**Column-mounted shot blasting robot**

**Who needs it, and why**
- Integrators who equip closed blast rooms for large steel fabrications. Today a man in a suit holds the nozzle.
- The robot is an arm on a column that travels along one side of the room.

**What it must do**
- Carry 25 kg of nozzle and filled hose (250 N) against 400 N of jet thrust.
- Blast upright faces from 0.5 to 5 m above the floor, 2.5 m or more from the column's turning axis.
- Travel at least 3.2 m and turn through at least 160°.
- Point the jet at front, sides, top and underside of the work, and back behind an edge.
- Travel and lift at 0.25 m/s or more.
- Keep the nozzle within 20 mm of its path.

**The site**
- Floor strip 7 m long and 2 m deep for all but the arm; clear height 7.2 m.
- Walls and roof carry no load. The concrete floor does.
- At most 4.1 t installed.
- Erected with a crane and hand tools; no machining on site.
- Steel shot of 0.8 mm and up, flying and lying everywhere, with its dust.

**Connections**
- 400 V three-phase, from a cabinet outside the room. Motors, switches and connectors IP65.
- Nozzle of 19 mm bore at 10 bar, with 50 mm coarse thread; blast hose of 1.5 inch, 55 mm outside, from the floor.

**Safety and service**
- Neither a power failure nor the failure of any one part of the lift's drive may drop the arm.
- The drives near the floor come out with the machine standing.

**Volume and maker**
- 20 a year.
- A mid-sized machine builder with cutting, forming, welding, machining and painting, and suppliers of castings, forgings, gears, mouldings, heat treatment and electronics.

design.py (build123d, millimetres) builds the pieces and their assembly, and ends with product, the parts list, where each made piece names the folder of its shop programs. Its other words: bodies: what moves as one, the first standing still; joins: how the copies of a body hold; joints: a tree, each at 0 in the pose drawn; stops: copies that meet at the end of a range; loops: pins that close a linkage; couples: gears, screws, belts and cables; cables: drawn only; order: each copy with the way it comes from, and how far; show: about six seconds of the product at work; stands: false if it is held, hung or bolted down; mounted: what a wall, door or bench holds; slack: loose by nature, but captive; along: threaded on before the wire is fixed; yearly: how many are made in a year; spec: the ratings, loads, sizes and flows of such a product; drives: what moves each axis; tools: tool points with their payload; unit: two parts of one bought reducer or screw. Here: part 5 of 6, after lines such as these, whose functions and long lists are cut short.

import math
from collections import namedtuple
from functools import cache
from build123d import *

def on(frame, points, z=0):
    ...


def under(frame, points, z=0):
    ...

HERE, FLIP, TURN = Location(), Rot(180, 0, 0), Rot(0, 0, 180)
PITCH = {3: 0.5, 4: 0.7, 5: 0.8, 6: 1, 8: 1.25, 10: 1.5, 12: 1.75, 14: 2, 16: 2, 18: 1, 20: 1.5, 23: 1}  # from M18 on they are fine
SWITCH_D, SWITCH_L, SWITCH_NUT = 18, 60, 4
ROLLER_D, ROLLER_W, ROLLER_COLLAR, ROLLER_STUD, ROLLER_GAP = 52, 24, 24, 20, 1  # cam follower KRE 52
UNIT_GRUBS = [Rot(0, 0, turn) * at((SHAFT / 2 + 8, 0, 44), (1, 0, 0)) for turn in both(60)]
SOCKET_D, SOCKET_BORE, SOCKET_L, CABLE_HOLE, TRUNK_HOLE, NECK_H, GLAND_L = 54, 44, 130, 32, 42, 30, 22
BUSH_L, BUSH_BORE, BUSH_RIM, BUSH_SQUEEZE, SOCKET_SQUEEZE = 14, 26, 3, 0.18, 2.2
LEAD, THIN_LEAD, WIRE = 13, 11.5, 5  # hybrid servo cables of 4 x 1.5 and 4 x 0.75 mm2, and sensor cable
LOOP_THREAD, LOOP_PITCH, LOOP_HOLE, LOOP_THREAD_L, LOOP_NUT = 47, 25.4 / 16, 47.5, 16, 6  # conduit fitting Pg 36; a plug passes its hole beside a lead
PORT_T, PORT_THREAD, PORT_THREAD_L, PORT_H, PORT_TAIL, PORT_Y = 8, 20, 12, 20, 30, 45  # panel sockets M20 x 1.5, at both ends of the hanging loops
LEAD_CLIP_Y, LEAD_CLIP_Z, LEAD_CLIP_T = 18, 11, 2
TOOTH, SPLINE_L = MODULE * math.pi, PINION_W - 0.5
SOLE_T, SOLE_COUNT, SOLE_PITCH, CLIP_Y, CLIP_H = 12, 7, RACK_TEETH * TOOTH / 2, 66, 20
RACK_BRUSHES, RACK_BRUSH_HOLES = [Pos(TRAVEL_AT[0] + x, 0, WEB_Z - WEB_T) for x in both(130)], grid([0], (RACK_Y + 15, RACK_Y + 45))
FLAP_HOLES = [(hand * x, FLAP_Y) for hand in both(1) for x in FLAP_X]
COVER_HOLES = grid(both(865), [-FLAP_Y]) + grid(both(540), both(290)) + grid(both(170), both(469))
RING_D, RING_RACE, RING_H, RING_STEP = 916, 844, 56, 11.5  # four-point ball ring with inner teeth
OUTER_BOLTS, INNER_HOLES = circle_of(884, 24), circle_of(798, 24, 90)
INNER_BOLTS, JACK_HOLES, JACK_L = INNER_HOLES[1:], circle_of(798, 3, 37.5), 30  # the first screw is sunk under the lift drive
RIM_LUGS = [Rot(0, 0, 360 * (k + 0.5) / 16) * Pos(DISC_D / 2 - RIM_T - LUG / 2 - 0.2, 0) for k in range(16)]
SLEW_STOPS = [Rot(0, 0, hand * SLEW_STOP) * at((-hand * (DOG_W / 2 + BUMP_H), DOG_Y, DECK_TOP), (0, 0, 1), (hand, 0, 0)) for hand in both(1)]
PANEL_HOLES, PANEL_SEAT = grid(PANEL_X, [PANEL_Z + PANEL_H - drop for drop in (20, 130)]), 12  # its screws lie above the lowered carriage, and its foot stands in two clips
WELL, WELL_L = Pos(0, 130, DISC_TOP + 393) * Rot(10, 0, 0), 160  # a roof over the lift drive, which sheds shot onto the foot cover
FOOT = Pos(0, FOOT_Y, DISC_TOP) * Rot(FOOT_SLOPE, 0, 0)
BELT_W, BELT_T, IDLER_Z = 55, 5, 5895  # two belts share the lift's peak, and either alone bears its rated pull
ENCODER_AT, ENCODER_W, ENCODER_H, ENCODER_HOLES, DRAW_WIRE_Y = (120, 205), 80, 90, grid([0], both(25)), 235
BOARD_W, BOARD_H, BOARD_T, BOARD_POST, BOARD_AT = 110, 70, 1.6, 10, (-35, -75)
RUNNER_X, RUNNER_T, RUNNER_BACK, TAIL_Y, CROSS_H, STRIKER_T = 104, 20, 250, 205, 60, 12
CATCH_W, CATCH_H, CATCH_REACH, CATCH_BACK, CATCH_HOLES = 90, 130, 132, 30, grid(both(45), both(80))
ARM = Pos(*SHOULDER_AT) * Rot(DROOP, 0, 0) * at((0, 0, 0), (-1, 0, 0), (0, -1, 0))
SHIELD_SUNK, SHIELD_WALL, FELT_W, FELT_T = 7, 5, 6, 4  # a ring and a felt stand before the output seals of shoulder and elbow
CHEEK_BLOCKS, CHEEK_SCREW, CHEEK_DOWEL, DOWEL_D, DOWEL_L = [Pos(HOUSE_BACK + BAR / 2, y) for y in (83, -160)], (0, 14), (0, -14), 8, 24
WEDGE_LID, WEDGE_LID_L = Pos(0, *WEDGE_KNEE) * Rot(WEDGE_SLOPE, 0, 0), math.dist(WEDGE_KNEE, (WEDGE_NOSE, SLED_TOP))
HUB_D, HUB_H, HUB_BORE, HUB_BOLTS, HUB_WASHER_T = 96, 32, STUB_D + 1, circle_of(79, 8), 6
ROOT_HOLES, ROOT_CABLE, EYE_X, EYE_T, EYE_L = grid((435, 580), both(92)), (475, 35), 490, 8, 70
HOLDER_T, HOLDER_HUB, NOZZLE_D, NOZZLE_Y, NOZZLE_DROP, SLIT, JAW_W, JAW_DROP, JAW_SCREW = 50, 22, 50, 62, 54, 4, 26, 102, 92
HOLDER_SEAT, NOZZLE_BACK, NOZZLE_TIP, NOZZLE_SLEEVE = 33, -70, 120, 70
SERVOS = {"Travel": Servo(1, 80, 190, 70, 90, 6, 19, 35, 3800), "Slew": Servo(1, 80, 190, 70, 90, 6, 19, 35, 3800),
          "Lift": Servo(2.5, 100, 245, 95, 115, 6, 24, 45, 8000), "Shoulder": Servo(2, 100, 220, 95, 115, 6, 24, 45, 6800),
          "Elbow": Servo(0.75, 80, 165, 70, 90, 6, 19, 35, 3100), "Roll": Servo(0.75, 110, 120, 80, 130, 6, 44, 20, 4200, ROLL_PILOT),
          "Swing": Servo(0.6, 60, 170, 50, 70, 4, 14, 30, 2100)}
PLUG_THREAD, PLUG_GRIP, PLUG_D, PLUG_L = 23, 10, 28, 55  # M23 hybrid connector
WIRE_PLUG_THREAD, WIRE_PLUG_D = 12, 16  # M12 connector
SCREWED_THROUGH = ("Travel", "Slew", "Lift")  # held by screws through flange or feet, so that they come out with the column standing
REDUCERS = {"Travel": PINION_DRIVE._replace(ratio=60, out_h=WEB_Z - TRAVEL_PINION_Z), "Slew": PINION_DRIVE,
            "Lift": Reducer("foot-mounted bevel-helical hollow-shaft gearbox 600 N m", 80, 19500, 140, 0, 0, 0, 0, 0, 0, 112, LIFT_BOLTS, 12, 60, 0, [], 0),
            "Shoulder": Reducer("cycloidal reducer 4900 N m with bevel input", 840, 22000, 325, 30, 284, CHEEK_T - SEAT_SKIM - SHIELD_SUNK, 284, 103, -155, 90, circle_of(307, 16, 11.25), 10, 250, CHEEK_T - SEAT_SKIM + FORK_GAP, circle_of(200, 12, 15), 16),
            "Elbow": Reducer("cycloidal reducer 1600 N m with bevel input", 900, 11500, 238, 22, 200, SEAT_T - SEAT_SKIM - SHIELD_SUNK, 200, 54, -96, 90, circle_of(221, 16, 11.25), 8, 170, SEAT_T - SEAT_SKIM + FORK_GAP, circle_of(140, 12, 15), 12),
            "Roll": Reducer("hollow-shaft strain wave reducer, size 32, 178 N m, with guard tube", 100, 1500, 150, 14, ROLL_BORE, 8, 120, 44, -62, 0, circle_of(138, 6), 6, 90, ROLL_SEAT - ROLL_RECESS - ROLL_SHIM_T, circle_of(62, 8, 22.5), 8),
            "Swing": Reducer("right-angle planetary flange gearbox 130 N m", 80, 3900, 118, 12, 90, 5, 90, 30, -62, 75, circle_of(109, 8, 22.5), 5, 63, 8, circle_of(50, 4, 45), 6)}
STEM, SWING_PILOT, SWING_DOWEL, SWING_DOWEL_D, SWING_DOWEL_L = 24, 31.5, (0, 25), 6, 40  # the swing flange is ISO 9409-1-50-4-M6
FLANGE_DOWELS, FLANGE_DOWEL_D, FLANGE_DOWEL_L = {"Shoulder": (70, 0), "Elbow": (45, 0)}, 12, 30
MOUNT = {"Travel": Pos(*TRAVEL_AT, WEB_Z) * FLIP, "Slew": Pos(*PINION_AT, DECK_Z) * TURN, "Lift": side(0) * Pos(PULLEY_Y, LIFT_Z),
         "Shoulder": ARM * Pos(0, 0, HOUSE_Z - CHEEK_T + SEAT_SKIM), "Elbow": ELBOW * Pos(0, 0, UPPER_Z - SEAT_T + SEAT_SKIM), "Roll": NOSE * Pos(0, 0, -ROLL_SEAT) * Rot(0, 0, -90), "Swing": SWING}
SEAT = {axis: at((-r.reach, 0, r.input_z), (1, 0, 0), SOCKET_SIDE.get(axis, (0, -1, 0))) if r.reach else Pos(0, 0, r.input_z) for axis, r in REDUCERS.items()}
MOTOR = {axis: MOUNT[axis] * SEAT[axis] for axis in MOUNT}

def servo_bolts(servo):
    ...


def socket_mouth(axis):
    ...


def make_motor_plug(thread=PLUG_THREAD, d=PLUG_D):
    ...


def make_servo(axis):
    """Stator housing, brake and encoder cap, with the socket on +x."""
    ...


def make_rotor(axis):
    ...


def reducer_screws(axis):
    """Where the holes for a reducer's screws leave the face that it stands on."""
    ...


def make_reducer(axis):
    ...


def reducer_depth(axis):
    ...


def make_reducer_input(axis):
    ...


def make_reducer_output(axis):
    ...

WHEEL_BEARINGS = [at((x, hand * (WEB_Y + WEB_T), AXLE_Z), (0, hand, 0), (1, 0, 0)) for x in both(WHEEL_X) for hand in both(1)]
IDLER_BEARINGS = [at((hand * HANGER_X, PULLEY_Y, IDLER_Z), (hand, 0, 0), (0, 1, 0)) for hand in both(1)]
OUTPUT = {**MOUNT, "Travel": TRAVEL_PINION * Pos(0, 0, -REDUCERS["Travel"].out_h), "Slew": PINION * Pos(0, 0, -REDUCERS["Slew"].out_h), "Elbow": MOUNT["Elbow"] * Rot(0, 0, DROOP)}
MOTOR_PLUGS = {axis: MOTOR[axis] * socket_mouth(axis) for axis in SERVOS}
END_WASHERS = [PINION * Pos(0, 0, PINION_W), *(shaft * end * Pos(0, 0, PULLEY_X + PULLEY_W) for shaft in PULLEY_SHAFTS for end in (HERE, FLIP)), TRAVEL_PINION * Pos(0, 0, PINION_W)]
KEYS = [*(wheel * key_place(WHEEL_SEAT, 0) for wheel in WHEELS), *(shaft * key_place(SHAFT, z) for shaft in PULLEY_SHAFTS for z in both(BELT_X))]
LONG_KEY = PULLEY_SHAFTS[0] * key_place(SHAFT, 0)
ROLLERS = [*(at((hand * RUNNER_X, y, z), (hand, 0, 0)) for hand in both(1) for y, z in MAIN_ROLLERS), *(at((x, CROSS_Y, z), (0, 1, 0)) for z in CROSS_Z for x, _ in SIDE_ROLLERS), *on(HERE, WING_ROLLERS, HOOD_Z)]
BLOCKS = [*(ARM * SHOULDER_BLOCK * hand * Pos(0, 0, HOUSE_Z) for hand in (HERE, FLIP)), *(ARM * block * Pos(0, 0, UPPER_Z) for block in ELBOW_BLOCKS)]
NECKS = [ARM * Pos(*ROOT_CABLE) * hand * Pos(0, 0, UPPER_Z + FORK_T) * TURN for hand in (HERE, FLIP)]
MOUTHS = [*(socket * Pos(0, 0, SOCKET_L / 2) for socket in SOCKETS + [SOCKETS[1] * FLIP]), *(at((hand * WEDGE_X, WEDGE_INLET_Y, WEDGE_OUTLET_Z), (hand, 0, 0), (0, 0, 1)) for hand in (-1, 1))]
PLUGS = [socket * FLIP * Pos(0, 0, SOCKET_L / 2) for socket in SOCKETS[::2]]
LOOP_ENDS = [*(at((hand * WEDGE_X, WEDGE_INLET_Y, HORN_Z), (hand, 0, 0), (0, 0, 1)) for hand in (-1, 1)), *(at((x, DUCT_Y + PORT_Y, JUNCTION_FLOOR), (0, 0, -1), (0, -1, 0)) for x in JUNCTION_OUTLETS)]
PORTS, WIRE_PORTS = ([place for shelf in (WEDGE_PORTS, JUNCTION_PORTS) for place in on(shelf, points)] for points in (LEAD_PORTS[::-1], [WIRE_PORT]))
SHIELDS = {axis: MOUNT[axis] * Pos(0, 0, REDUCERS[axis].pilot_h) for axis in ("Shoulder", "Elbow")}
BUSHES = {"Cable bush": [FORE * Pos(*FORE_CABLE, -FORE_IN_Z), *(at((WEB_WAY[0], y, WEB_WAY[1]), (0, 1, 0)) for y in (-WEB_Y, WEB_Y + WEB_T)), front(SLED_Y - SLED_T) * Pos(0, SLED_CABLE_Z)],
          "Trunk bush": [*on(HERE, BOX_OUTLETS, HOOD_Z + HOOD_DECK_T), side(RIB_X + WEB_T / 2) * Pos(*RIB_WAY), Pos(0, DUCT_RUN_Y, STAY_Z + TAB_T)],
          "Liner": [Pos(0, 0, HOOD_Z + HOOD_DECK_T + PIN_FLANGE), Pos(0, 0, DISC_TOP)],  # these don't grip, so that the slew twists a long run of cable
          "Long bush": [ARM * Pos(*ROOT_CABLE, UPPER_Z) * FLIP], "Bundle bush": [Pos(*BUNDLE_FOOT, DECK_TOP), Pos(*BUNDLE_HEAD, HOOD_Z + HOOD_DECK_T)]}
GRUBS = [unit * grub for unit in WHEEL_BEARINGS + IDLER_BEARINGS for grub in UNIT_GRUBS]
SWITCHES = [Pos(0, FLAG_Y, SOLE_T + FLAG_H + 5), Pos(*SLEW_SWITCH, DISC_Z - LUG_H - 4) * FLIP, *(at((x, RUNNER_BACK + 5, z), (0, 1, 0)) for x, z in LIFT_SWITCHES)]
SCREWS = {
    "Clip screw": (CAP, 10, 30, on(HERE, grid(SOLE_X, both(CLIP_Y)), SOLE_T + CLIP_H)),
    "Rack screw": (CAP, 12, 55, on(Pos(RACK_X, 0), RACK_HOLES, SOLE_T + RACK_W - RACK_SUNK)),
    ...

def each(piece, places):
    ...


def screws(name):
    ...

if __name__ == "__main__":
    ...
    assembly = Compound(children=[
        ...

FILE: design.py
        MOTOR["Elbow"] * make_servo("Elbow"),  # Elbow motor-1
        MOTOR["Elbow"] * make_rotor("Elbow"),  # Elbow rotor-1
        MOUNT["Elbow"] * make_reducer("Elbow"),  # Elbow reducer-1
        MOTOR["Elbow"] * make_reducer_input("Elbow"),  # Elbow input-1
        OUTPUT["Elbow"] * make_reducer_output("Elbow"),  # Elbow output-1
        MOTOR["Roll"] * make_servo("Roll"),  # Roll motor-1
        MOTOR["Roll"] * make_rotor("Roll"),  # Roll rotor-1
        MOUNT["Roll"] * make_reducer("Roll"),  # Roll reducer-1
        MOTOR["Roll"] * make_reducer_input("Roll"),  # Roll input-1
        OUTPUT["Roll"] * make_reducer_output("Roll"),  # Roll output-1
        MOTOR["Swing"] * make_servo("Swing"),  # Swing motor-1
        MOTOR["Swing"] * make_rotor("Swing"),  # Swing rotor-1
        MOUNT["Swing"] * make_reducer("Swing"),  # Swing reducer-1
        MOTOR["Swing"] * make_reducer_input("Swing"),  # Swing input-1
        OUTPUT["Swing"] * make_reducer_output("Swing"),  # Swing output-1
        *each(make_motor_plug(), MOTOR_PLUGS.values()),  # Motor plug
        *screws("Clip screw"),  # Clip screw
        *screws("Rack screw"),  # Rack screw
        *screws("Beam screw"),  # Beam screw
        *screws("Brace screw"),  # Brace screw
        *screws("Ring screw"),  # Ring screw
        *screws("Slew drive screw"),  # Slew drive screw
        *screws("Travel drive screw"),  # Travel drive screw
        *screws("Plough screw"),  # Plough screw
        *screws("Brush screw"),  # Brush screw
        *screws("Hold-down screw"),  # Hold-down screw
        *screws("Blanking screw"),  # Blanking screw
        *screws("Bearing screw"),  # Bearing screw
        *screws("End screw"),  # End screw
        *screws("Deck cover screw"),  # Deck cover screw
        *screws("Flap screw"),  # Flap screw
        *screws("Skirt screw"),  # Skirt screw
        *screws("Scraper screw"),  # Scraper screw
        *screws("Disc screw"),  # Disc screw
        *screws("Sunk disc screw"),  # Sunk disc screw
        *screws("Rim screw"),  # Rim screw
        *screws("Junction screw"),  # Junction screw
        *screws("Belt switch screw"),  # Belt switch screw
        *screws("Lead clip screw"),  # Lead clip screw
        *screws("Lift drive screw"),  # Lift drive screw
        *screws("Guide screw"),  # Guide screw
        *screws("Panel screw"),  # Panel screw
        *screws("Hatch screw"),  # Hatch screw
        *screws("Window screw"),  # Window screw
        *screws("Well screw"),  # Well screw
        *screws("Foot screw"),  # Foot screw
        *screws("Hook screw"),  # Hook screw
        *screws("Stop screw"),  # Stop screw
        *screws("Crown screw"),  # Crown screw
        *screws("Tension screw"),  # Tension screw
        *screws("Encoder screw"),  # Encoder screw
        *screws("Pivot screw"),  # Pivot screw
        *screws("Pivot cap screw"),  # Pivot cap screw
        *screws("Cap screw"),  # Cap screw
        *screws("Pin screw"),  # Pin screw
        *screws("Hood screw"),  # Hood screw
        *screws("Box screw"),  # Box screw
        *screws("Earth screw"),  # Earth screw
        *screws("Inlet screw"),  # Inlet screw
        *screws("Board screw"),  # Board screw
        *screws("Belt screw"),  # Belt screw
        *screws("Catch screw"),  # Catch screw
        *screws("Wiper screw"),  # Wiper screw
        *screws("Wedge screw"),  # Wedge screw
        *screws("Shoulder drive screw"),  # Shoulder drive screw
        *screws("Cheek screw"),  # Cheek screw
        *screws("Shoulder cover screw"),  # Shoulder cover screw
        *screws("Shoulder stop screw"),  # Shoulder stop screw
        *screws("Block screw"),  # Block screw
        *screws("Stub screw"),  # Stub screw
        *screws("Hub screw"),  # Hub screw
        *screws("Centre screw"),  # Centre screw
        *screws("Shoulder flange screw"),  # Shoulder flange screw
        *screws("Root screw"),  # Root screw
        *screws("Elbow drive screw"),  # Elbow drive screw
        *screws("Elbow lid screw"),  # Elbow lid screw
        *screws("Drain screw"),  # Drain screw
        *screws("Shackle pin"),  # Shackle pin
        *screws("Elbow flange screw"),  # Elbow flange screw
        *screws("Fork screw"),  # Fork screw
        *screws("Forearm lid screw"),  # Forearm lid screw
        *screws("Nose screw"),  # Nose screw
        *screws("Roll drive screw"),  # Roll drive screw
        *screws("Roll ring screw"),  # Roll ring screw
        *screws("Head screw"),  # Head screw
        *screws("Swing ring screw"),  # Swing ring screw
        *screws("Head cover screw"),  # Head cover screw
        *screws("Holder screw"),  # Holder screw
        *screws("Jaw screw"),  # Jaw screw
        *screws("Travel motor screw"),  # Travel motor screw
        *screws("Slew motor screw"),  # Slew motor screw
        *screws("Lift motor screw"),  # Lift motor screw
        *screws("Shoulder motor screw"),  # Shoulder motor screw
        *screws("Elbow motor screw"),  # Elbow motor screw
        *screws("Roll motor screw"),  # Roll motor screw
        *screws("Swing motor screw"),  # Swing motor screw
    ])


# ---- Product

YELLOW, BLUE, NAVY, DARK, GREY = "#e9c400 paint", "#17345e paint", "#0e1a2e paint", "#22262b paint", "#3a4044 paint"
S235, S355, C45, ALLOY, CASE, WEAR = "mild steel S235", "structural steel S355", "steel C45", "alloy steel 42CrMo4", "case-hardening steel 16MnCr5", "wear steel 450 HB"


def made(material, finish, *names, folder=None):
    return {name: {"folder": folder or name.lower().replace(" ", "_").replace("-", "_"), "material": material, "finish": finish} for name in names}


def bought(name, finish="steel", material="steel", **more):
    return {"bought": name, "finish": finish, "material": material, **more}


def threads(places, d, depth, male=False, pitch=None):
    """Threads that start at their places and run along -z."""
    return [{"male": male, "d": d, "pitch": pitch or PITCH[d], "from": place.position, "to": (place * Pos(0, 0, -depth)).position} for place in places]


def drive_pieces(axis):
    servo, reducer = SERVOS[axis], REDUCERS[axis]
    motor = f"{'hollow-shaft ' * bool(servo.bore)}AC servo motor {servo.kw} kW 400 V 3000 rpm IP65, flange {servo.frame}, with keyed shaft, 24 V brake, thermal protector and multi-turn absolute encoder"
    gearing, rotor = f"{reducer.kind} {reducer.ratio}:1", round(servo.grams / (7 if servo.bore else 4))
    if reducer.out_bolts:
        end = threads(on(HERE, reducer.out_bolts, reducer.out_h), reducer.out_screw, 2.5 * reducer.out_screw)
    else:
        end = threads([Pos(0, 0, reducer.out_h + SPLINE_L)], 8, 16) if reducer.pilot else []
    return {f"{axis} motor": bought(motor, "black paint", "aluminium", grams=servo.grams - rotor, threads=threads([socket_mouth(axis)], PLUG_THREAD, PLUG_GRIP, True)),
            f"{axis} rotor": bought(motor, grams=rotor),
            f"{axis} reducer": bought(gearing, "#6f7c88 paint", grams=reducer.case_grams,
                                      threads=threads([] if axis in SCREWED_THROUGH else reducer_screws(axis), reducer.screw, reducer_depth(axis)) + threads(under(SEAT[axis], servo_bolts(servo)), servo.screw, 14)),
            f"{axis} input": bought(gearing),
            f"{axis} output": bought(gearing, threads=end)}


def bearing_pieces(name, catalogue, grams):
    return {f"{name} {part}": bought(catalogue, grams=round(share * grams)) for part, share in (("outer", 0.4), ("inner", 0.6))}


SLEWING_RING, FLANGE_UNIT = "slewing bearing 916 x 56, four-point balls, 122 inner teeth of module 6, lip seals", "flange bearing unit UCF 208"
BELT_SWITCH = "safety limit switch EN 50041 with sprung roller lever, two contacts, 24 V, IP67"
PIECES = {
    **made(S235, DARK, "Sole plate", "End stop", "Stop rib", "Travel flag", "Post", "Post head", "Post foot", "Brace"),
    **made(S355, YELLOW, "Deck", "Web", "Deck rib", "Shelf", "Plough", "Lift flag", "Shoulder shield", "Elbow shield", "Hold-down", "Slew stop", "Keeper", "Cheek block", "Stop block", "Head rib", "Roll flinger",
           "End plate", "Buffer post", "Hood deck", "Wing", "Sled plate", "Runner", "Cross plate", "Striker", "Striker post", "Belt anchor", "Wedge side",
           "Shoulder flange", "Drive cheek", "Lid cheek", "House bar", "Upper arm wrap", "Upper arm floor", "Root plate", "Elbow seat", "Elbow lid", "Elbow drive fork", "Elbow idle fork",
           "Forearm pad", "Forearm post", "Forearm nose", "Head base", "Head back", "Nozzle holder", "Fork hub", "Roll ring",
           "Shoulder drive fork", "Shoulder idle fork", "End flap", "Hook", "Horn", "Hose eye", "Bundle bracket"),
    **made(S235, YELLOW, "Switch tab", "Front deck cover", "Rear deck cover", "Skirt", "Scraper bar", "Foot cover", "Low panel", "Hook plate", "Cap band", "Cap shell", "Cap floor",
           "Hood wall", "Hood back", "Hood lid", "Box wall", "Box front", "Box frame", "Box lid", "Wedge roof", "Wedge floor", "Wedge bar", "Wedge lid", "Socket neck",
           "Conduit socket", "Shoulder roof", "Shoulder chin", "Shoulder stop", "Upper arm back", "Forearm channel", "Forearm bar", "Forearm back", "Forearm lid", "Dowel lug", "Wiper plate"),
    **made(S235, "#a89a3c paint", "Guard"),
    **made(S235, YELLOW, "Deck lug", "Hood lug", "Earth lug", "Wedge lug", "Elbow lug", "Head lug", "Swing clip lug", folder="lug"),
    **made(S235, BLUE, "Foot lug", "Well lug", "Cap lug", "Junction lug", "Slew flag", folder="lug"),
    **made(S235, GREY, "Rim lug", "Lift clip lug", folder="lug"),
    **made(S235, BLUE, "Junction shelf", folder="port_shelf"),
    **made(S235, YELLOW, "Wedge shelf", folder="port_shelf"),
    **made(S355, YELLOW, "Top stop bracket", folder="stop_bracket"),
    **made(S355, NAVY, "Low stop bracket", folder="stop_bracket"),
    **made(S235, NAVY, "Column back", "Window cover", "Well roof", "Panel clip", "Switch bearer"),
    **made(WEAR, YELLOW, "Head wrap", "Head side"),
    **made(S355, GREY, "Disc", "Disc rim", "Slew dog", "Pivot housing", "Pivot cap"),
    **made(S355, BLUE, "Column beam", "Beam plug", "Ledge", "Guide strip", "Gusset", "Crown", "Idler hanger", "Idler bridge", "Stop pad"),
    **made(S235, BLUE, "Duct", "Junction wall", "Junction lid", "Foot bar", "Hatch strip", "Hatch", "Cable stay", "Tie rod"),
    **made("stainless steel 304", "steel", "Guide shim", "Roll shim"),
    **made(C45, "blackened steel", "End washer", "Hub washer", "Pulley sleeve", "Idler sleeve", "Swing ring"),
    **made(ALLOY, "blackened steel", "Wheel", "Idle axle", "Pulley shaft", "Pivot pin", "Stub axle", "Roll hub"),
    **made(ALLOY, "chrome", "Swing shaft"),
    **made(CASE, "steel", "Slew pinion", "Travel pinion", folder="pinion"),
    **made("rubber NBR", "black rubber", "Scraper", "Wiper"),
    **made("foam", "black rubber", "Head gasket", "Forearm gasket", "Box gasket"),
    **made("FR4", "green", "Switch board"),
    "Rail": bought("light rail 22 kg/m, 6 m", DARK),
    "Rail clip": bought("rail clip for light rail, M10", DARK),
    "Rack": bought("rack of module 6, two lengths of 60 x 60 x 1960, induction-hardened, supplied drilled", "blackened steel"),
    "Guide": bought("flat guide rail 70 x 20 x 4820, induction-hardened to 58 HRC and ground, supplied drilled; it runs dry"),
    "Grout": bought("steel-filled epoxy chocking paste", "#55585a plastic", "resin"),
    "Overhead beam": bought("rolled H-beam HN 300 x 150, 6 m, supplied drilled", "#2c333a paint"),
    "Buffer": bought("crane buffer 80 x 105, polyurethane, stud M12", "#b3151b plastic", "TPU", threads=threads([HERE], 12, 25, True)),
    **{name: bought("buffer 50 x 40, polyurethane, stud M10", "black plastic", "TPU", threads=threads([HERE], 10, 12, True)) for name in ("Lift bumper", "Slew bumper")},
    "Switch": bought("inductive proximity switch M18 x 1, range 8 mm, 24 V PNP, IP67", "nickel", "brass", grams=70, threads=threads([Pos(0, 0, SWITCH_L)], SWITCH_D, SWITCH_L, True)),
    "Switch nut": bought("lock nut M18 x 1", "nickel", "brass", threads=threads([Pos(0, 0, SWITCH_NUT)], SWITCH_D, SWITCH_NUT)),
    **{name: {"bought": size, "finish": "blackened steel"} for name, size in (
        ("Tension nut", "ISO4032 M12"), ("Lock nut", "ISO4035 M12"), ("Beam nut", "ISO4032 M12"), ("Beam washer", "ISO7089 M12"), ("Grub screw", "ISO4026 M8x8"), ("Jack screw", f"ISO4026 M12x{JACK_L}"),
        ("Lid dowel", f"ISO2338 {DOWEL_D}x{DOWEL_L}"), ("Swing dowel", f"ISO2338 {SWING_DOWEL_D}x{SWING_DOWEL_L}"))},
    "Flange dowel": bought(f"diamond locating pin {FLANGE_DOWEL_D} x {FLANGE_DOWEL_L}, shank m6, hardened and ground", "blackened steel"),
    "Flange bearing": bought(FLANGE_UNIT, "#35506b paint", "cast iron", grams=1300),
    "Bearing insert": bought(FLANGE_UNIT, grams=650, threads=threads(UNIT_GRUBS, 8, 8)),
    "Key": bought("parallel key DIN 6885 A 12 x 8 x 45"),
    "Long key": bought("parallel key DIN 6885 A 12 x 8 x 100"),
    "Slewing ring outer": bought(SLEWING_RING, grams=33000, threads=threads(on(HERE, OUTER_BOLTS, RING_H - RING_STEP), 16, RING_H - RING_STEP)),
    "Slewing ring inner": bought(SLEWING_RING, grams=52000, threads=threads(on(HERE, INNER_HOLES, RING_H), 16, RING_H - RING_STEP)),
    "Pulley": bought(f"timing pulley HTD 32-14M-{BELT_W}, bore 40 with keyway", "blackened steel"),
    "Belt": bought(f"open-ended steel-cord toothed belt HTD 14M-{BELT_W}", "black rubber", "TPU", grams=6700),
    "Belt clamp": bought(f"toothed clamping plate for HTD 14M-{BELT_W}", "blackened steel"),
    "Cam roller": bought("cam follower KRE 52 PP, eccentric, sealed", grams=470, threads=threads([Pos(0, 0, -RUNNER_T + 1)], ROLLER_STUD, 21, True)),
    "Roller nut": bought("nut ISO 8673 M20 x 1.5", "blackened steel", threads=threads([Pos(0, 0, 18)], ROLLER_STUD, 18)),
    "Rail catch": bought("progressive wedge safety gear for a dry 20 mm guide, 10 kN, held off by 24 V", "blackened steel", grams=6500, threads=threads(on(HERE, CATCH_HOLES, RUNNER_X - RUNNER_T), 12, RUNNER_T)),
    "Wire encoder": bought("draw-wire safety encoder, 5 m, with wire brush, IP65", "#8d9296 paint", "aluminium", grams=1100, threads=threads(on(HERE, ENCODER_HOLES), 6, 12)),
    "Belt brush": bought(f"push-in brush grommet for a belt of {BELT_W}", "black plastic", "TPE"),
    "Belt switch": bought(BELT_SWITCH, "#b3151b paint", "zinc", grams=330),
    "Belt feeler": bought(BELT_SWITCH, "zinc steel", grams=70),
    "Rack brush": bought("angled block brush for a rack of 60, nylon bristles", "black plastic", "PA6", threads=threads(on(HERE, RACK_BRUSH_HOLES), 6, 12)),
    **{name: bought("keyed M23 hybrid plug with cord grip, 630 V 30 A, IP67", "nickel", "brass", grams=130, threads=threads([HERE], PLUG_THREAD, PLUG_GRIP)) for name in ("Motor plug", "Lead plug")},
    "Lead socket": bought("keyed M23 hybrid panel socket with cord grip, M20 x 1.5, 630 V 30 A, IP67", "nickel", "brass", grams=90,
                          threads=threads([HERE], PORT_THREAD, PORT_THREAD_L, True) + threads([Pos(0, 0, PORT_H)], PLUG_THREAD, PLUG_GRIP, True)),
    "Wire plug": bought("keyed M12 plug with cord grip, 60 V 4 A, IP67", "nickel", "brass", grams=30, threads=threads([HERE], WIRE_PLUG_THREAD, PLUG_GRIP, pitch=1)),
    "Wire socket": bought("keyed M12 panel socket with cord grip, M20 x 1.5, 60 V 4 A, IP67", "nickel", "brass", grams=45,
                          threads=threads([HERE], PORT_THREAD, PORT_THREAD_L, True) + threads([Pos(0, 0, PORT_H)], WIRE_PLUG_THREAD, PLUG_GRIP, True, 1)),
    **{f"{axis} clip": bought(f"rubber-lined cable clamp {d:g}, M8", "zinc steel", grams=20) for axis, d in (("Lift", LEAD), ("Swing", THIN_LEAD))},
    **{f"{axis} felt": bought(f"felt sealing ring {REDUCERS[axis].out} x {REDUCERS[axis].out + 2 * FELT_W} x {FELT_T}, graphited", "grey felt", "felt") for axis in SHIELDS},
    **bearing_pieces("Pivot bearing", "double-row angular contact bearing 3212-2RS, 60 x 110 x 36.5", 1350),
    **bearing_pieces("Hub bearing", "sealed spherical roller bearing 22206-2RS, 30 x 62 x 25", 340),
    **bearing_pieces("Roll bearing", "crossed roller bearing RB 8016 UU, 80 x 120 x 16", 640),
    # The seals' cases are 0.3 over their bores, and their lips are sprung; they are drawn to their nominal sizes
    "Roll seal": bought("rotary shaft seal 95 x 115 x 12", "black rubber", "rubber NBR"),
    "Swing seal": bought("rotary shaft seal 65 x 80 x 8", "black rubber", "rubber NBR"),
    "Board post": bought("hexagon standoff M3 x 10, male and female", "brass", "brass", threads=threads([HERE], 3, 4, True) + threads([Pos(0, 0, BOARD_POST)], 3, 8)),
    "Inlet": bought("heavy-duty connector size 16 B, keyed, modular, 500 V 40 A, IP65", "#8d9296 paint", "aluminium", grams=260),
    "Conduit gland": bought("push-in sealing sleeve with band clamp, for conduit 38", "#b9bcbf plastic", "TPE"),
    "Loop gland": bought("conduit gland Pg 36 with strain relief clamp, for conduit 38", "nickel", "brass", grams=210, threads=threads([HERE], LOOP_THREAD, LOOP_THREAD_L, True, LOOP_PITCH)),
    "Loop nut": bought("lock nut Pg 36", "nickel", "brass", threads=threads([Pos(0, 0, LOOP_NUT)], LOOP_THREAD, LOOP_NUT, pitch=LOOP_PITCH)),
    "Socket plug": bought("sealing plug for a bore of 44", "#e9c400 plastic", "TPE"),
    **{name: bought(f"slit cable grommet {size}, with strain relief", "black rubber", "rubber NBR")
       for name, size in (("Cable bush", "26 x 32 x 14"), ("Long bush", "26 x 32 x 50"), ("Trunk bush", "34 x 42 x 14"), ("Bundle bush", "50 x 60 x 14"))},
    "Liner": bought("smooth edge liner 38 x 42 x 14", "black plastic", "TPE"),
    "Head tape": bought("self-adhesive closed-cell foam tape 15 x 3", "black rubber", "foam"),
    "Limiter": bought("compression limiter 8.4 x 14 x 2", "zinc steel"),
    "Earth terminal": bought("ring terminal M8 for 6 mm2", "tin", "copper"),
    "Shackle": bought("bow shackle M8", "zinc steel", threads=threads([Pos(0, 0, -EYE_T / 2)], 8, 8)),
    "Nozzle": bought("venturi blast nozzle 19 mm, boron carbide in an aluminium jacket with collar, 50 mm coarse thread, 12 bar", "#1d2b45 paint", "aluminium", grams=1000,
                     threads=threads([Pos(0, 0, NOZZLE_BACK + 10)], NOZZLE_D, 30, True, 5.6)),
    "Hose end": bought("nozzle holder for 1.5 inch blast hose, 50 mm coarse thread, with washer and clamp", "#d9b400 plastic", "PA6", threads=threads([Pos(0, 0, NOZZLE_BACK + 10)], NOZZLE_D, 30, False, 5.6)),
    "Hose coupling": bought("bolted flange coupling for 1.5 inch blast hose", "#6d6f70 paint", "aluminium"),
    **{name: piece for axis in SERVOS for name, piece in drive_pieces(axis).items()},
    **{name: {"bought": f"{standard} M{d}x{length}", "finish": "blackened steel"} for name, (standard, d, length, _) in SCREWS.items()},
}

X, Y, Z = Vector(1, 0, 0), Vector(0, 1, 0), Vector(0, 0, 1)
JOINS = []


def way(frame, direction=Z):
    return Vector(*(round(v, 6) for v in (frame * Pos(direction)).position - frame.position))


def n(name, *numbers):
    return [f"{name}-{k}" for k in numbers or [1]]


def first(name, count):
    return n(name, *range(1, count + 1))


def put(copies, direction=None, travel=60, **joins):
    """One step of the assembly; each keyword names a join and the copies that it is made to."""
    JOINS.extend([copy, other, kind] for kind, others in joins.items() for copy in copies for other in others)
    return {"put": copies, "from": direction, "travel": travel} if direction else {"put": copies}


def group(name, steps, direction, travel):
    return [{"group": name, "steps": steps}, put([f"@{name}"], direction, travel)]


def drive_in(name, *numbers):
    """The steps that drive these screws, those of one direction together."""
    *_, length, places = SCREWS[name]
    ways = {}
    for k in numbers or range(1, len(places) + 1):
        ways.setdefault(tuple(way(places[k - 1])), []).append(f"{name}-{k}")
    return [put(copies, Vector(direction), length + 2) for direction, copies in ways.items()]


def one_by_one(name):
    return [step for k in range(len(SCREWS[name][-1])) for step in drive_in(name, k + 1)]


def geared_motor(axis):
    servo = SERVOS[axis]
    return [put(n(f"{axis} motor") + n(f"{axis} rotor"), -way(MOTOR[axis]), 60 + servo.length * bool(servo.bore)), *drive_in(f"{axis} motor screw")]


def plug_in(axis, *before):
    copies, out = n("Motor plug", list(SERVOS).index(axis) + 1), way(MOTOR_PLUGS[axis])
    return along(copies, out * (PLUG_GRIP + 4), *before) if before else put(copies, out, PLUG_GRIP + 4)


def pinion_drive(axis, washer):
    out = way(MOUNT[axis])
    return [put(reducer_of(axis)), *geared_motor(axis), plug_in(axis), put(n(f"{axis} pinion"), out), put(n("End washer", washer), out), *drive_in("End screw", washer)]


def block_on(k):
    return [put(n("Stop block", k), way(BLOCKS[k - 1])), *drive_in("Block screw", 2 * k - 1, 2 * k)]


def along(copies, *path):
    return {"put": copies, "path": list(path)}


def reducer_of(axis):
    return n(f"{axis} reducer") + n(f"{axis} input") + n(f"{axis} output")


def key_in(k):
    return put(n("Key", k), way(KEYS[k - 1]), 12)


def flange_bearing(k):
    return [put(n("Flange bearing", k) + n("Bearing insert", k), way((WHEEL_BEARINGS + IDLER_BEARINGS)[k - 1]), 200), *drive_in("Bearing screw", *range(4 * k - 3, 4 * k + 1)),
            *(put(n("Grub screw", j), way(GRUBS[j - 1]), 10) for j in (2 * k - 1, 2 * k))]


def pulley_on(k):
    out = way(END_WASHERS[k])
    return [key_in(2 + k), put(n("Pulley", k), out), put(n("End washer", k + 1), out), *drive_in("End screw", k + 1)]

def roller_in(k):
    return [put(n("Cam roller", k), way(ROLLERS[k - 1]), 42), put(n("Roller nut", k), -way(ROLLERS[k - 1]), 22)]


def fittings(socket, gland, plug=None):
    steps = [put(n("Conduit gland", gland), way(MOUTHS[gland - 1]), 16, press=[socket])]
    return steps + [put(n("Socket plug", plug), way(PLUGS[plug - 1]), 14, press=[socket])] if plug else steps


def loop_end(k, run, opening):
    out = way(LOOP_ENDS[k - 1])
    return [put(n("Loop gland", k), out, LOOP_THREAD_L + 2), along(n("Loop nut", k), out * -run, opening * 300)]


def ports_in(k, runs, opening):
    out, leads = way(WIRE_PORTS[k - 1]), range(4 * k - 3, 4 * k + 1)
    return [along(n(f"Lead {name}", *leads) + n(f"Wire {name}", k), out * run, opening * 400) for name, run in zip(("socket", "plug"), runs)]


def shield_on(axis, plate):
    return [put(n(f"{axis} felt"), -X), put(n(f"{axis} shield"), -X, glue=n(plate))]


def bush_in(k, plate, name="Cable bush", travel=BUSH_L + 2):
    return put(n(name, k), way(BUSHES[name][k - 1]), travel, press=[plate])


def gasket_on(name, limiters, out, travel):
    return [put(n(name), out, travel), put(n("Limiter", *limiters), out, travel)]


def socket_on(k, plate):
    out = way(NECKS[k - 1])
    return [put(n("Socket neck", k), out, weld=[plate]), put(n("Conduit socket", k), out, weld=n("Socket neck", k))]


def stub_in(k):
    """The bearing is pressed on at the bench, by its inner ring, with the anvil under the stub's flange."""
    JOINS.append([f"Hub bearing inner-{k}", f"Stub axle-{k}", "press"])
    return [put(n("Stub axle", k), -X), *drive_in("Stub screw", *range(4 * k - 3, 4 * k + 1)), put(n("Hub bearing inner", k) + n("Hub bearing outer", k), X)]


def hub_on(k):
    numbers = range(len(HUB_BOLTS) * (k - 1) + 1, len(HUB_BOLTS) * k + 1)
    return [put(n("Fork hub", k), X), *drive_in("Hub screw", *numbers), put(n("Hub washer", k), X), *drive_in("Centre screw", k)]


ALONG, ABOVE, PAIR = way(ARM, X), way(ARM, Y), ((1, X), (2, -X))
JOINS.append(["Roll bearing inner-1", "Roll hub-1", "press"])


# Welds are MIG fillets. The arm's weldments are stress-relieved, then each reducer's seat is faced and bored in one set-up, and all is painted.
# The shields at shoulder and elbow are set in retaining compound.
# The drive cheek's outer fillet stops short of the upper shoulder stop; both such stops are pushed home on the flange, then tightened.
# Each lid with a stub axle is then set on a mandrel in the reducer's seat, and reamed for its dowels together with what it lies on.
# Forearm, head and switch box are seal-welded and gasketed. The shoulder's covers keep the shot off sealed units, and shed their heat.
# The lift's pulleys are open, so the well roof and its brushes shut the shot out, and the belts are renewed with the rollers.
LINK_STEPS = {
    "track": [
        put(first("Sole plate", SOLE_COUNT) + first("Post foot", 2)),
        *(step for k, sole in ((1, 1), (2, SOLE_COUNT)) for step in (put(n("End stop", k), Z, weld=n("Sole plate", sole)), put(n("Stop rib", k), Z, 320, weld=n("End stop", k) + n("Sole plate", sole)),
                                                                     put(n("Post", k), Z, weld=n("Post foot", k)), put(n("Post head", k), Z, weld=n("Post", k)))),
        *(put(n("Travel flag", k), Z, weld=n("Sole plate", sole)) for k, sole in ((1, 2), (2, SOLE_COUNT - 1))),
        put(n("Rail"), Z, 330), put(first("Rail clip", 2 * SOLE_COUNT), Z, 120), *drive_in("Clip screw"), put(n("Rack"), Z, 120), *drive_in("Rack screw"),
        put(n("Brace"), -X), *drive_in("Brace screw")],
    "floor carriage": [
        put(n("Deck")), put(first("Web", 2), -Z, weld=n("Deck")),
        put(n("Deck rib", 1, 2), Y, 400, weld=n("Deck") + n("Web", 2)), put(n("Deck rib", 3, 4), -Y, 400, weld=n("Deck") + n("Web", 1)), put(n("Shelf"), -Z, weld=n("Web", 2) + n("Deck rib", 1, 2)),
        *(step for k, out in PAIR for step in (put(n("End plate", k), out, weld=n("Deck") + first("Web", 2)), put(n("Buffer post", k), out, weld=n("End plate", k)))),
        put(first("Deck lug", len(COVER_HOLES + FLAP_HOLES)) + first("Slew stop", 2), Z, weld=n("Deck")), put(n("Switch tab"), -Z, weld=n("Web", 1)),
        *(put(n("Slew bumper", k), way(stop, X), 14) for k, stop in enumerate(SLEW_STOPS, 1)),
        bush_in(3, "Deck rib-1", "Trunk bush"), bush_in(2, "Web-1"), bush_in(3, "Web-2"), bush_in(1, "Deck-1", "Bundle bush"),
        put(n("Slewing ring outer") + n("Slewing ring inner"), Z), *one_by_one("Ring screw"),
        *group("slew drive", pinion_drive("Slew", 1), -Z, 360), *drive_in("Slew drive screw"),
        {"group": "travel drive", "steps": pinion_drive("Travel", 6)}, along(["@travel drive"], [0, 0, 10], [0, 400, 0]),
        *(along(n("Travel drive screw", k), [0, 0, 35], out * 60, [0, 400, 0]) for k, out in enumerate((X, -X, -X, X), 1)),
        put(first("Rack brush", 2), -Z), *drive_in("Brush screw"), put(n("Plough"), Y, 260), *drive_in("Plough screw"),
        *(step for k in (1, 2) for step in (
            *group(f"wheel set {k}", [put(n("Idle axle", k)), key_in(k), put(n("Wheel", k), Y, 180, press=n("Idle axle", k))], -Z, 250), *flange_bearing(2 * k - 1), *flange_bearing(2 * k))),
        put(n("Switch", 1), -Z), put(n("Switch", 2), -Z, 90), put(n("Switch nut", 1), Z, 25), put(n("Switch nut", 2), -Z, 20),
        put(n("Front deck cover"), Z), put(n("Rear deck cover"), Z), *drive_in("Deck cover screw"), put(first("End flap", 2), Z), *drive_in("Flap screw"),
        *(put(n(name, k), out) for k, out in PAIR for name in ("Scraper", "Scraper bar", "Buffer")), *drive_in("Scraper screw")],
    "skirts": [
        put(first("Hold-down", 2), -Y, 100), *drive_in("Hold-down screw"), put(n("Skirt", 1), -Y, 400), put(n("Skirt", 2), Y, 400), *drive_in("Skirt screw"), *drive_in("Blanking screw")],
    "column": [
        put(n("Column beam", 1)), put(first("Ledge", 8), -X, weld=n("Column beam", 1)), put(n("Column back"), -X, weld=n("Column beam", 1)), put(n("Tie rod"), X, weld=n("Column beam", 1)),
        *group("left beam", [put(n("Column beam", 2)), put(n("Ledge", *range(9, 17)), X, weld=n("Column beam", 2))], -X, 60),
        *(step for k in (1, 2) for step in (put(n("Beam plug", k), Z, weld=n("Column beam", k)), put(n("Hatch strip", k), Y, weld=n("Column beam", k)),
                                            put(n("Well lug", 2 * k - 1, 2 * k), way(WELL), weld=n("Column beam", k)))),
        put(first("Stop pad", 2), Y, weld=n("Column back")), put(n("Cable stay"), Y, weld=n("Stop pad", 1)),
        put(n("Switch bearer"), Y, weld=n("Column back")), put(first("Panel clip", 2), -Y, 240, weld=n("Column back")),
        put(n("Duct"), Y, 150, weld=first("Column beam", 2)), put(n("Junction shelf"), Y, weld=n("Duct")), put(n("Junction wall"), Y, 90, weld=n("Duct")), put(first("Junction lug", 6), Y, weld=n("Junction wall")),
        put(n("Disc"), -Z, weld=first("Column beam", 2)), put(n("Slew flag") + n("Slew dog"), -Z, weld=n("Disc")), put(n("Lift clip lug"), Z, weld=n("Disc")),
        *(put(n("Gusset", k), out, weld=n("Disc") + n("Column beam", k)) for k, out in PAIR),
        put(n("Foot bar"), way(FOOT), weld=first("Gusset", 2)), *(put(n("Foot lug", 2 * k - 1, 2 * k), way(FOOT), weld=n("Gusset", k)) for k in (1, 2)),
        *group("rim", [put(n("Disc rim")), put(first("Rim lug", len(RIM_LUGS)), -Z, weld=n("Disc rim"))], -Z, 80), *one_by_one("Rim screw"),
        put(first("Jack screw", 3), Z, JACK_L), bush_in(2, "Disc-1", "Liner"), bush_in(4, "Cable stay-1", "Trunk bush"),
        *loop_end(3, 12, Y), *loop_end(4, 12, Y), *ports_in(2, (50, 14), Y), put(n("Junction lid"), Y), *drive_in("Junction screw"),
        put(first("Guide shim", 16), -Y, 140), put(first("Guide", 2), -Y, 140), put(first("Guide strip", 16), -Y, 120), *drive_in("Guide screw"),
        put(n("Low stop bracket"), -Y, 260), *drive_in("Stop screw", 4, 5, 6), put(n("Lift bumper", 3, 4), Z), put(n("Switch", 3, 4), -Y, 260), put(n("Switch nut", 3, 4), -Y, 260),
        *(step for k, out in PAIR for step in group(f"hook {k}", [put(n("Hook plate", k)), put(n("Hook", k), out, weld=n("Hook plate", k))], out, 60)),
        *drive_in("Hook screw")],
    "lift drive": [
        {"group": "lift drive", "steps": [put(n("Pulley shaft", 1)), put(n("Long key"), way(LONG_KEY), 12), put(reducer_of("Lift"), X, 230), *geared_motor("Lift"),
                                          *(step for k, out in PAIR for step in (put(n("Pulley sleeve", k), out, 100), *pulley_on(k)))]},
        along(["@lift drive"], [0, 0, 20], [0, 560, 0]), along(n("Lift drive screw", 1, 2), [0, 0, 80], [0, -900, 0]), along(n("Lift drive screw", 3, 4), [0, 0, 110], [0, 200, 0]), plug_in("Lift", X * 100, -Y * 450),
        put(n("Lift clip"), Z), *drive_in("Lead clip screw", 1), put(n("Foot cover"), way(FOOT), 200), *drive_in("Foot screw"),
        *group("well roof", [put(n("Well roof")), put(first("Belt brush", 2), way(WELL), 10, press=n("Well roof"))], -Y, 240), *drive_in("Well screw")],
    "lifting carriage": [
        put(n("Sled plate")), put(first("Runner", 2), Y, weld=n("Sled plate")), put(n("Cross plate", 1) + n("Striker", 1), Z, weld=first("Runner", 2)), put(n("Cross plate", 2), -Z, weld=first("Runner", 2)),
        put(n("Striker post"), Y, weld=n("Sled plate") + n("Cross plate", 2)), put(n("Striker", 2), -Z, weld=n("Striker post")),
        put(n("Lift flag", 1), Y, weld=n("Striker", 1)), put(n("Lift flag", 2), Y, weld=n("Striker", 2) + n("Striker post")), put(n("Wedge shelf"), -Y, weld=n("Sled plate")),
        *(put(n("Belt anchor", k), Y, weld=n("Runner", k)) for k in (1, 2)),
        put(first("Wedge side", 2), -Y, weld=n("Sled plate")), put(n("Wedge floor"), -Z, weld=first("Wedge side", 2)), put(n("Wedge roof"), Z, weld=first("Wedge side", 2)),
        put(first("Wedge bar", 2), way(WEDGE_LID), weld=first("Wedge side", 2)), *(put(n("Wedge lug", k), way(WEDGE_LID), weld=n("Wedge side", k)) for k in (1, 2)),
        put(n("Shoulder flange"), ALONG, weld=first("Wedge side", 2)), put(n("Drive cheek"), ALONG, weld=n("Shoulder flange")), put(first("House bar", 6), X, weld=n("Drive cheek")),
        put(first("Cheek block", 2), X, weld=n("Shoulder flange")),
        put(n("Guard"), X, 200, weld=n("Wedge side", 2)), *(step for k, out in ((1, -X), (2, X)) for step in (put(n("Horn", k), out, weld=n("Wedge side", k)), *fittings(f"Wedge side-{k}", k + 4), *loop_end(k, 60, -Y))),
        bush_in(4, "Sled plate-1"), *ports_in(1, (95, 55), -Y), *(step for k in range(1, 13) for step in roller_in(k)),
        *(along(n("Rail catch", k), out * -50, [0, 160, 0]) for k, out in PAIR), *drive_in("Catch screw"),
        *(along(n(name, k), up * 12, out * 90) for k, (up, out) in enumerate(((Z, X), (Z, -X), (-Z, -X), (-Z, X)), 1) for name in ("Wiper", "Wiper plate")), *drive_in("Wiper screw"),
        put(first("Belt clamp", 2), Y), *drive_in("Belt screw")],
    "column head": [
        put(n("Top stop bracket"), -Y, 260), *drive_in("Stop screw", 1, 2, 3), put(n("Lift bumper", 1, 2), -Z),
        *group("crown", [put(n("Crown")), put(first("Cap lug", 6), -Z, weld=n("Crown")), put(n("Pivot housing"), Z), *drive_in("Pivot screw"), put(n("Wire encoder"), -Z), *drive_in("Encoder screw"),
                         *group("idler", [put(n("Idler bridge")), put(first("Idler hanger", 2), -Z, weld=n("Idler bridge")), *drive_in("Tension screw"), put(n("Pulley shaft", 2), X, 220),
                                          put(n("Idler sleeve"), X, 220), *flange_bearing(5), *flange_bearing(6), *pulley_on(3), *pulley_on(4)], -Z, 60), put(first("Tension nut", 4), Z, 40), put(first("Lock nut", 4), Z, 30)], Z, 260),
        # With the carriage down on its bumpers, the belts' ends are clamped through the hatch and the two windows. The low panel goes on only then.
        # To renew a belt it is unscrewed above the lowered carriage, lifted out of its clips and drawn up and out.
        *drive_in("Crown screw"), {"put": first("Belt", 2), "in_place": "threaded"}, along(n("Low panel"), Z * (PANEL_SEAT + 3), -Y * 260), *drive_in("Panel screw"),
        *(put(n("Belt switch", k) + n("Belt feeler", k), Y) for k in (1, 2)), *drive_in("Belt switch screw"),
        put(first("Window cover", 2), Y, 50), *drive_in("Window screw"), put(n("Hatch"), Y, 130), *drive_in("Hatch screw"),
        *group("cap", [put(n("Cap shell")), put(n("Cap band"), Z, weld=n("Cap shell")), put(n("Cap floor"), -Z, weld=n("Cap shell"))], -Y, 330), *drive_in("Cap screw"),
        put(n("Pivot bearing outer") + n("Pivot bearing inner"), Z), put(n("Pivot cap"), Z), *drive_in("Pivot cap screw")],
    "top carriage": [
        put(n("Hood deck")), put(n("Hood wall"), Z, weld=n("Hood deck")), put(n("Hood back"), Y, weld=n("Hood deck") + n("Hood wall")), put(n("Wing"), -Z, weld=n("Hood deck") + n("Hood back")),
        put(n("Hood lug", 1, 2, 3, 4), Z, weld=n("Hood back")), put(n("Hood lug", 5, 6), Z, weld=n("Hood wall")), put(n("Bundle bracket"), -Z, weld=n("Wing")), put(first("Keeper", 2), Z, weld=n("Wing")),
        put(n("Box wall"), -Z, weld=n("Wing")), put(n("Box front"), -Y, weld=n("Box wall") + n("Wing")), put(n("Earth lug"), Y, 110, weld=n("Box front")), put(n("Box frame"), Y, weld=n("Box wall") + n("Wing")),
        put(n("Pivot pin"), Z, 220), *drive_in("Pin screw"), bush_in(1, "Pivot pin-1", "Liner"), *(bush_in(k, "Hood deck-1", "Trunk bush") for k in (1, 2)), bush_in(2, "Hood deck-1", "Bundle bush"),
        *(step for k in range(13, 17) for step in roller_in(k)),
        put(first("Board post", 4), Y, 110), put(n("Switch board"), Y, 100), *drive_in("Board screw"), put(first("Inlet", 2), -Z), *drive_in("Inlet screw"),
        put(n("Earth terminal"), Y, 40), *drive_in("Earth screw"), *gasket_on("Box gasket", range(1, 5), Y, 100), put(n("Box lid"), Y, 100), *drive_in("Box screw"), put(n("Hood lid"), Z), *drive_in("Hood screw")],
    "shoulder": [
        *group("shoulder drive", [put(reducer_of("Shoulder")), put(n("Flange dowel", 1), -X, 35, press=n("Shoulder output")), *geared_motor("Shoulder")], X, 300),
        *drive_in("Shoulder drive screw"), plug_in("Shoulder", ALONG * -75, ABOVE * 330), *shield_on("Shoulder", "Drive cheek"),
        *group("lid cheek", [put(n("Lid cheek")), *stub_in(1)], X, 60), *(put(n("Lid dowel", k), X, 30, press=n("Cheek block", k)) for k in (1, 2)), *drive_in("Cheek screw"),
        put(n("Shoulder stop", 1), -X), put(n("Shoulder stop", 2), X), *drive_in("Shoulder stop screw"), *block_on(1), *block_on(2),
        put(n("Shoulder chin"), (ALONG - ABOVE).normalized()), put(n("Shoulder roof"), ABOVE), *drive_in("Shoulder cover screw"), put(n("Wedge lid"), ABOVE), *drive_in("Wedge screw")],
    "upper arm": [
        *group("drive fork", [put(n("Shoulder drive fork")), *socket_on(1, "Shoulder drive fork-1"), *fittings("Conduit socket-1", 1, 1), bush_in(1, "Shoulder drive fork-1", "Long bush", 55)], -X, 60),
        *drive_in("Shoulder flange screw"),
        *group("upper arm", [put(n("Upper arm wrap")), put(n("Elbow seat"), -X, weld=n("Upper arm wrap")), put(n("Root plate", 1), -X, weld=n("Upper arm wrap") + n("Elbow seat")), put(n("Root plate", 2), X, weld=n("Upper arm wrap")),
                             put(n("Upper arm floor"), -ABOVE, weld=n("Upper arm wrap") + n("Elbow seat") + first("Root plate", 2)), put(n("Upper arm back"), -ALONG, weld=n("Upper arm wrap") + first("Root plate", 2)),
                             put(n("Elbow lug", 1, 3, 5, 6) + n("Dowel lug", 1), X, weld=n("Upper arm wrap")), put(n("Elbow lug", 2, 4) + n("Dowel lug", 2), X, weld=n("Upper arm floor")), put(first("Hose eye", 2), -ABOVE, weld=n("Upper arm floor")),
                             put(first("Shackle", 2), -ABOVE), *drive_in("Shackle pin"), *drive_in("Drain screw"),
                             *group("elbow drive", [put(reducer_of("Elbow")), put(n("Flange dowel", 2), -X, 35, press=n("Elbow output")), *geared_motor("Elbow")], X, 200),
                             *drive_in("Elbow drive screw"), plug_in("Elbow"), *shield_on("Elbow", "Elbow seat"), *block_on(3), *block_on(4),
                             *group("elbow lid", [put(n("Elbow lid")), *stub_in(2)], X, 60), *(put(n("Lid dowel", k + 2), X, 30, press=n("Dowel lug", k)) for k in (1, 2)),
                             *drive_in("Elbow lid screw")], X, 300), *drive_in("Root screw", 1, 2, 3, 4),
        *group("idle fork", [put(n("Shoulder idle fork")), *socket_on(2, "Shoulder idle fork-1"), *fittings("Conduit socket-2", 2), *fittings("Conduit socket-2", 4)], X, 100), *drive_in("Root screw", 5, 6, 7, 8), *hub_on(1)],
    "forearm": [
        put(n("Elbow drive fork"), -X), *drive_in("Elbow flange screw"),
        *group("forearm", [put(n("Forearm channel")), put(n("Forearm post", 1, 3), -Z, 170, weld=n("Forearm channel")), put(n("Forearm post", 2, 4), -Z, weld=n("Forearm channel")),
                           put(first("Forearm bar", 2), -Z, weld=n("Forearm channel")), put(n("Forearm back"), Y, weld=n("Forearm channel")), put(n("Forearm nose"), -Y, weld=n("Forearm channel")),
                           put(n("Forearm pad", 1), -X, weld=n("Forearm channel")), put(n("Forearm pad", 2), X, weld=n("Forearm channel")), bush_in(1, "Forearm channel-1"), *drive_in("Nose screw"),
                           {"group": "roll drive", "steps": [put(reducer_of("Roll")), *geared_motor("Roll")]}, along(["@roll drive"], [0, 26, 0], [0, 0, -180]), *drive_in("Roll drive screw"), plug_in("Roll"), put(n("Roll shim"), -Y),
                           *group("roll hub", [put(n("Roll hub")), put(n("Roll bearing inner") + n("Roll bearing outer"), Y)], -Y, 70),
                           put(n("Roll ring"), -Y, 70), *drive_in("Roll ring screw"), put(n("Roll seal"), -Y, press=n("Roll ring")),
                           *gasket_on("Forearm gasket", range(5, 11), -Z, 60), put(n("Forearm lid"), -Z), *drive_in("Forearm lid screw")], X, 250),
        *drive_in("Fork screw", 1, 2, 3, 4),
        *group("elbow fork", [put(n("Elbow idle fork")), put(n("Conduit socket", 3), X, weld=n("Elbow idle fork")), *fittings("Conduit socket-3", 3, 2)], X, 60), *drive_in("Fork screw", 5, 6, 7, 8), *hub_on(2)],
    "head": [
        put(n("Roll flinger"), -Y),
        *group("head frame", [put(n("Head base")), put(n("Head back"), Z, weld=n("Head base")), put(first("Head rib", 2), Z, 160, weld=n("Head base") + n("Head back")),
                              put(n("Swing clip lug"), Z, weld=n("Head base"))], -Y, 60), *drive_in("Head screw"),
        *group("swing drive", [put(reducer_of("Swing")), *geared_motor("Swing")], Z, 180), plug_in("Swing"), put(n("Swing clip"), Z), *drive_in("Lead clip screw", 2),
        put(n("Swing ring"), -Z), *drive_in("Swing ring screw"), put(n("Swing seal"), -Z, press=n("Swing ring")),
        *gasket_on("Head gasket", range(11, 19), Z, 180), put(n("Head tape"), Z, 180, glue=n("Head back")),
        *group("head cover", [put(n("Head side", 1)), put(n("Head lug", 1, 3, 5, 7), X, weld=n("Head side", 1)), put(n("Head wrap"), X, weld=n("Head side", 1)), put(n("Head side", 2), X, weld=n("Head wrap")),
                              put(n("Head lug", 2, 4, 6, 8), -Z, weld=n("Head side", 2))], Z, 170), *drive_in("Head cover screw")],
    "holder": [
        *group("swing shaft", [put(n("Swing shaft")), put(n("Swing dowel"), -Z, 40, press=n("Swing shaft"))], -Z, 60),
        put(n("Nozzle holder"), -Z), *drive_in("Holder screw"), put(n("Nozzle"), -Y, 130, clamp=n("Nozzle holder")), *drive_in("Jaw screw"), put(n("Hose end"), Y)],
}
JOINS.extend([["Column back-1", "Column beam-2", "weld"], ["Pivot bearing inner-1", "Pivot pin-1", "press"]])
# A crane holds the column until it is bolted down and braced. For this the brace is taken off its post and bolts the column to it, with its slots under the right-hand hook's plate.
# When the overhead beam lies between the rollers and is bolted to its posts, brace and hook go back to the places drawn here.
ORDER = [*LINK_STEPS["track"], *group("floor carriage", LINK_STEPS["floor carriage"], Z, 300), *LINK_STEPS["skirts"], {"put": n("Grout"), "in_place": "poured"},
         *group("column", LINK_STEPS["column"], Z, 100), *one_by_one("Disc screw"), *drive_in("Sunk disc screw"), *LINK_STEPS["lift drive"],
         *group("lifting carriage", LINK_STEPS["lifting carriage"], Z, 1900), *LINK_STEPS["column head"], *group("top carriage", LINK_STEPS["top carriage"], Z, 500),
         put(n("Overhead beam"), Z, 400), put(first("Beam washer", 8), -Y, 20), *drive_in("Beam screw"), put(first("Beam nut", 8), Y, 20),
         *(step for link in ("shoulder", "upper arm", "forearm", "head", "holder") for step in LINK_STEPS[link]),
         put(n("Hose coupling"), -Y)]


def copies_in(steps):
    return [copy for step in steps for copy in (copies_in(step["steps"]) if "group" in step else step["put"]) if copy[0] != "@"]


# What is fitted with one link, and turns with another
RIDERS = {
    **{f"wheel {k}": n("Wheel", k) + n("Idle axle", k) + n("Key", k) + n("Bearing insert", 2 * k - 1, 2 * k) + n("Grub screw", *range(4 * k - 3, 4 * k + 1)) for k in (1, 2)},
    "travel pinion": n("Travel pinion") + n("Travel output") + n("End washer", 6) + n("End screw", 6),
    "slew pinion": n("Slew pinion") + n("Slew output") + n("End washer", 1) + n("End screw", 1),
    "lift pulleys": n("Pulley shaft", 1) + n("Lift output") + n("Pulley", 1, 2) + first("Pulley sleeve", 2) + n("Long key") + n("Key", 3, 4) + n("End washer", 2, 3) + n("End screw", 2, 3),
    "idler pulleys": n("Pulley shaft", 2) + n("Idler sleeve") + n("Bearing insert", 5, 6) + n("Grub screw", 9, 10, 11, 12) + n("Pulley", 3, 4) + n("Key", 5, 6) + n("End washer", 4, 5) + n("End screw", 4, 5),
    **{f"{axis.lower()} rotor": n(f"{axis} rotor") + n(f"{axis} input") for axis in SERVOS},
    "column": n("Slewing ring inner") + n("Grout") + first("Disc screw", len(INNER_BOLTS)) + n("Sunk disc screw"),
    "top carriage": n("Pivot bearing inner"),
    "lifting carriage": n("Hub bearing inner", 1) + n("Hub washer", 1) + n("Centre screw", 1),
    "upper arm": n("Shoulder output") + n("Flange dowel", 1) + n("Hub bearing outer", 1) + n("Hub bearing inner", 2) + n("Hub washer", 2) + n("Centre screw", 2),
    "forearm": n("Elbow output") + n("Flange dowel", 2) + n("Hub bearing outer", 2),
    "head": n("Roll hub") + n("Roll shim") + n("Roll bearing inner") + n("Roll output"),
    "holder": n("Swing output"),
    "coupling": n("Hose coupling"),
}
BODIES = {}
for link, steps in LINK_STEPS.items():
    BODIES.setdefault({"skirts": "floor carriage", "lift drive": "column", "column head": "column", "shoulder": "lifting carriage"}.get(link, link), []).extend(copy for copy in copies_in(steps) if not any(copy in riders for riders in RIDERS.values()))
for body, riders in RIDERS.items():
    BODIES.setdefault(body, []).extend(riders)


def hinge(name, parent, body, frame, *limits, **more):
    return {"name": name, "type": "hinge", "on": parent, "moves": body, "at": frame.position, "axis": way(frame), **({"range": list(limits)} if limits else {}), **more}


def via(body, frame, point=(0, 0, 0), direction=Z):
    return [body, (frame * Pos(point)).position, way(frame, Vector(direction).normalized())]


def laid(body, frame, d, *corners, bend=3.1):
    """The points of a cable that is laid in straight runs on one body, with bends of so many diameters."""
    spots = [(frame * Pos(corner)).position for corner in corners]
    ways = [(b - a).normalized() for a, b in zip(spots, spots[1:])]
    points = [[body, spots[0], ways[0]]]
    for spot, a, b in zip(spots[1:], ways, ways[1:]):
        leg = bend * d * math.tan(math.radians(a.get_angle(b)) / 2)
        points += [[body, spot - a * leg, a], [body, spot + b * leg, b]]
    points.append([body, spots[-1], ways[-1]])
    return [point for point, last in zip(points, [None] + points) if not last or (point[1] - last[1]).length > 2]


def cable(d, finish, *through):
    return {"d": d, "finish": finish, "through": list(through)}


def lead(d, body, frame, *corners):
    return cable(d, "#e2641c plastic" if d > WIRE else "#3a3d40 plastic", *laid(body, frame, d, *corners))


def spot(frame, point=(0, 0, 0), seen_from=HERE):
    return tuple((seen_from.inverse() * frame * Pos(point)).position)


def plug(axis, out, seen_from=HERE):
    """The last run of a motor's cable: straight into its plug, from this far out."""
    return [spot(MOTOR_PLUGS[axis], (0, 0, PLUG_L - PLUG_GRIP + run), seen_from) for run in (out, 0)]


def tail(k, out):
    """The same for a switch."""
    return [spot(SWITCHES[k], (0, 0, SWITCH_L + run)) for run in (out, 0)]


def port_run(port, out):
    """The same for a panel socket: into its plug, or with a negative run into its own tail."""
    return [spot(port, (0, 0, (PORT_H + PLUG_L - PLUG_GRIP if out > 0 else -PORT_TAIL) + run)) for run in (out, 0)]


def through_clip(clip, before, after, seen_from=HERE):
    return [spot(clip, (run, LEAD_CLIP_Y, LEAD_CLIP_Z), seen_from) for run in (before, after)]


def mouth(body, fitting, inward=False):
    """A conduit in its fitting."""
    points = [via(body, fitting, (0, 0, z), -Z if inward else Z) for z in (0, GLAND_L)]
    return points[::-1] if inward else points


CARRIER = {"Travel": "floor carriage", "Slew": "floor carriage", "Lift": "column", "Shoulder": "lifting carriage", "Elbow": "upper arm", "Roll": "forearm", "Swing": "head"}
TURNS = {"Travel": "travel pinion", "Slew": "slew pinion", "Lift": "lift pulleys", "Shoulder": "shoulder", "Elbow": "elbow", "Roll": "roll", "Swing": "swing"}
# Rated, peak and speed at the joint. Elbow, roll and swing are limited by their reducers, the others by their motors.
RATINGS = {"Travel": (2800, 5600, 310), "Slew": (2400, 4800, 18), "Lift": (8000, 16000, 280), "Shoulder": (4300, 9000, 21), "Elbow": (1600, 4000, 20), "Roll": (175, 400, 180), "Swing": (130, 210, 215)}
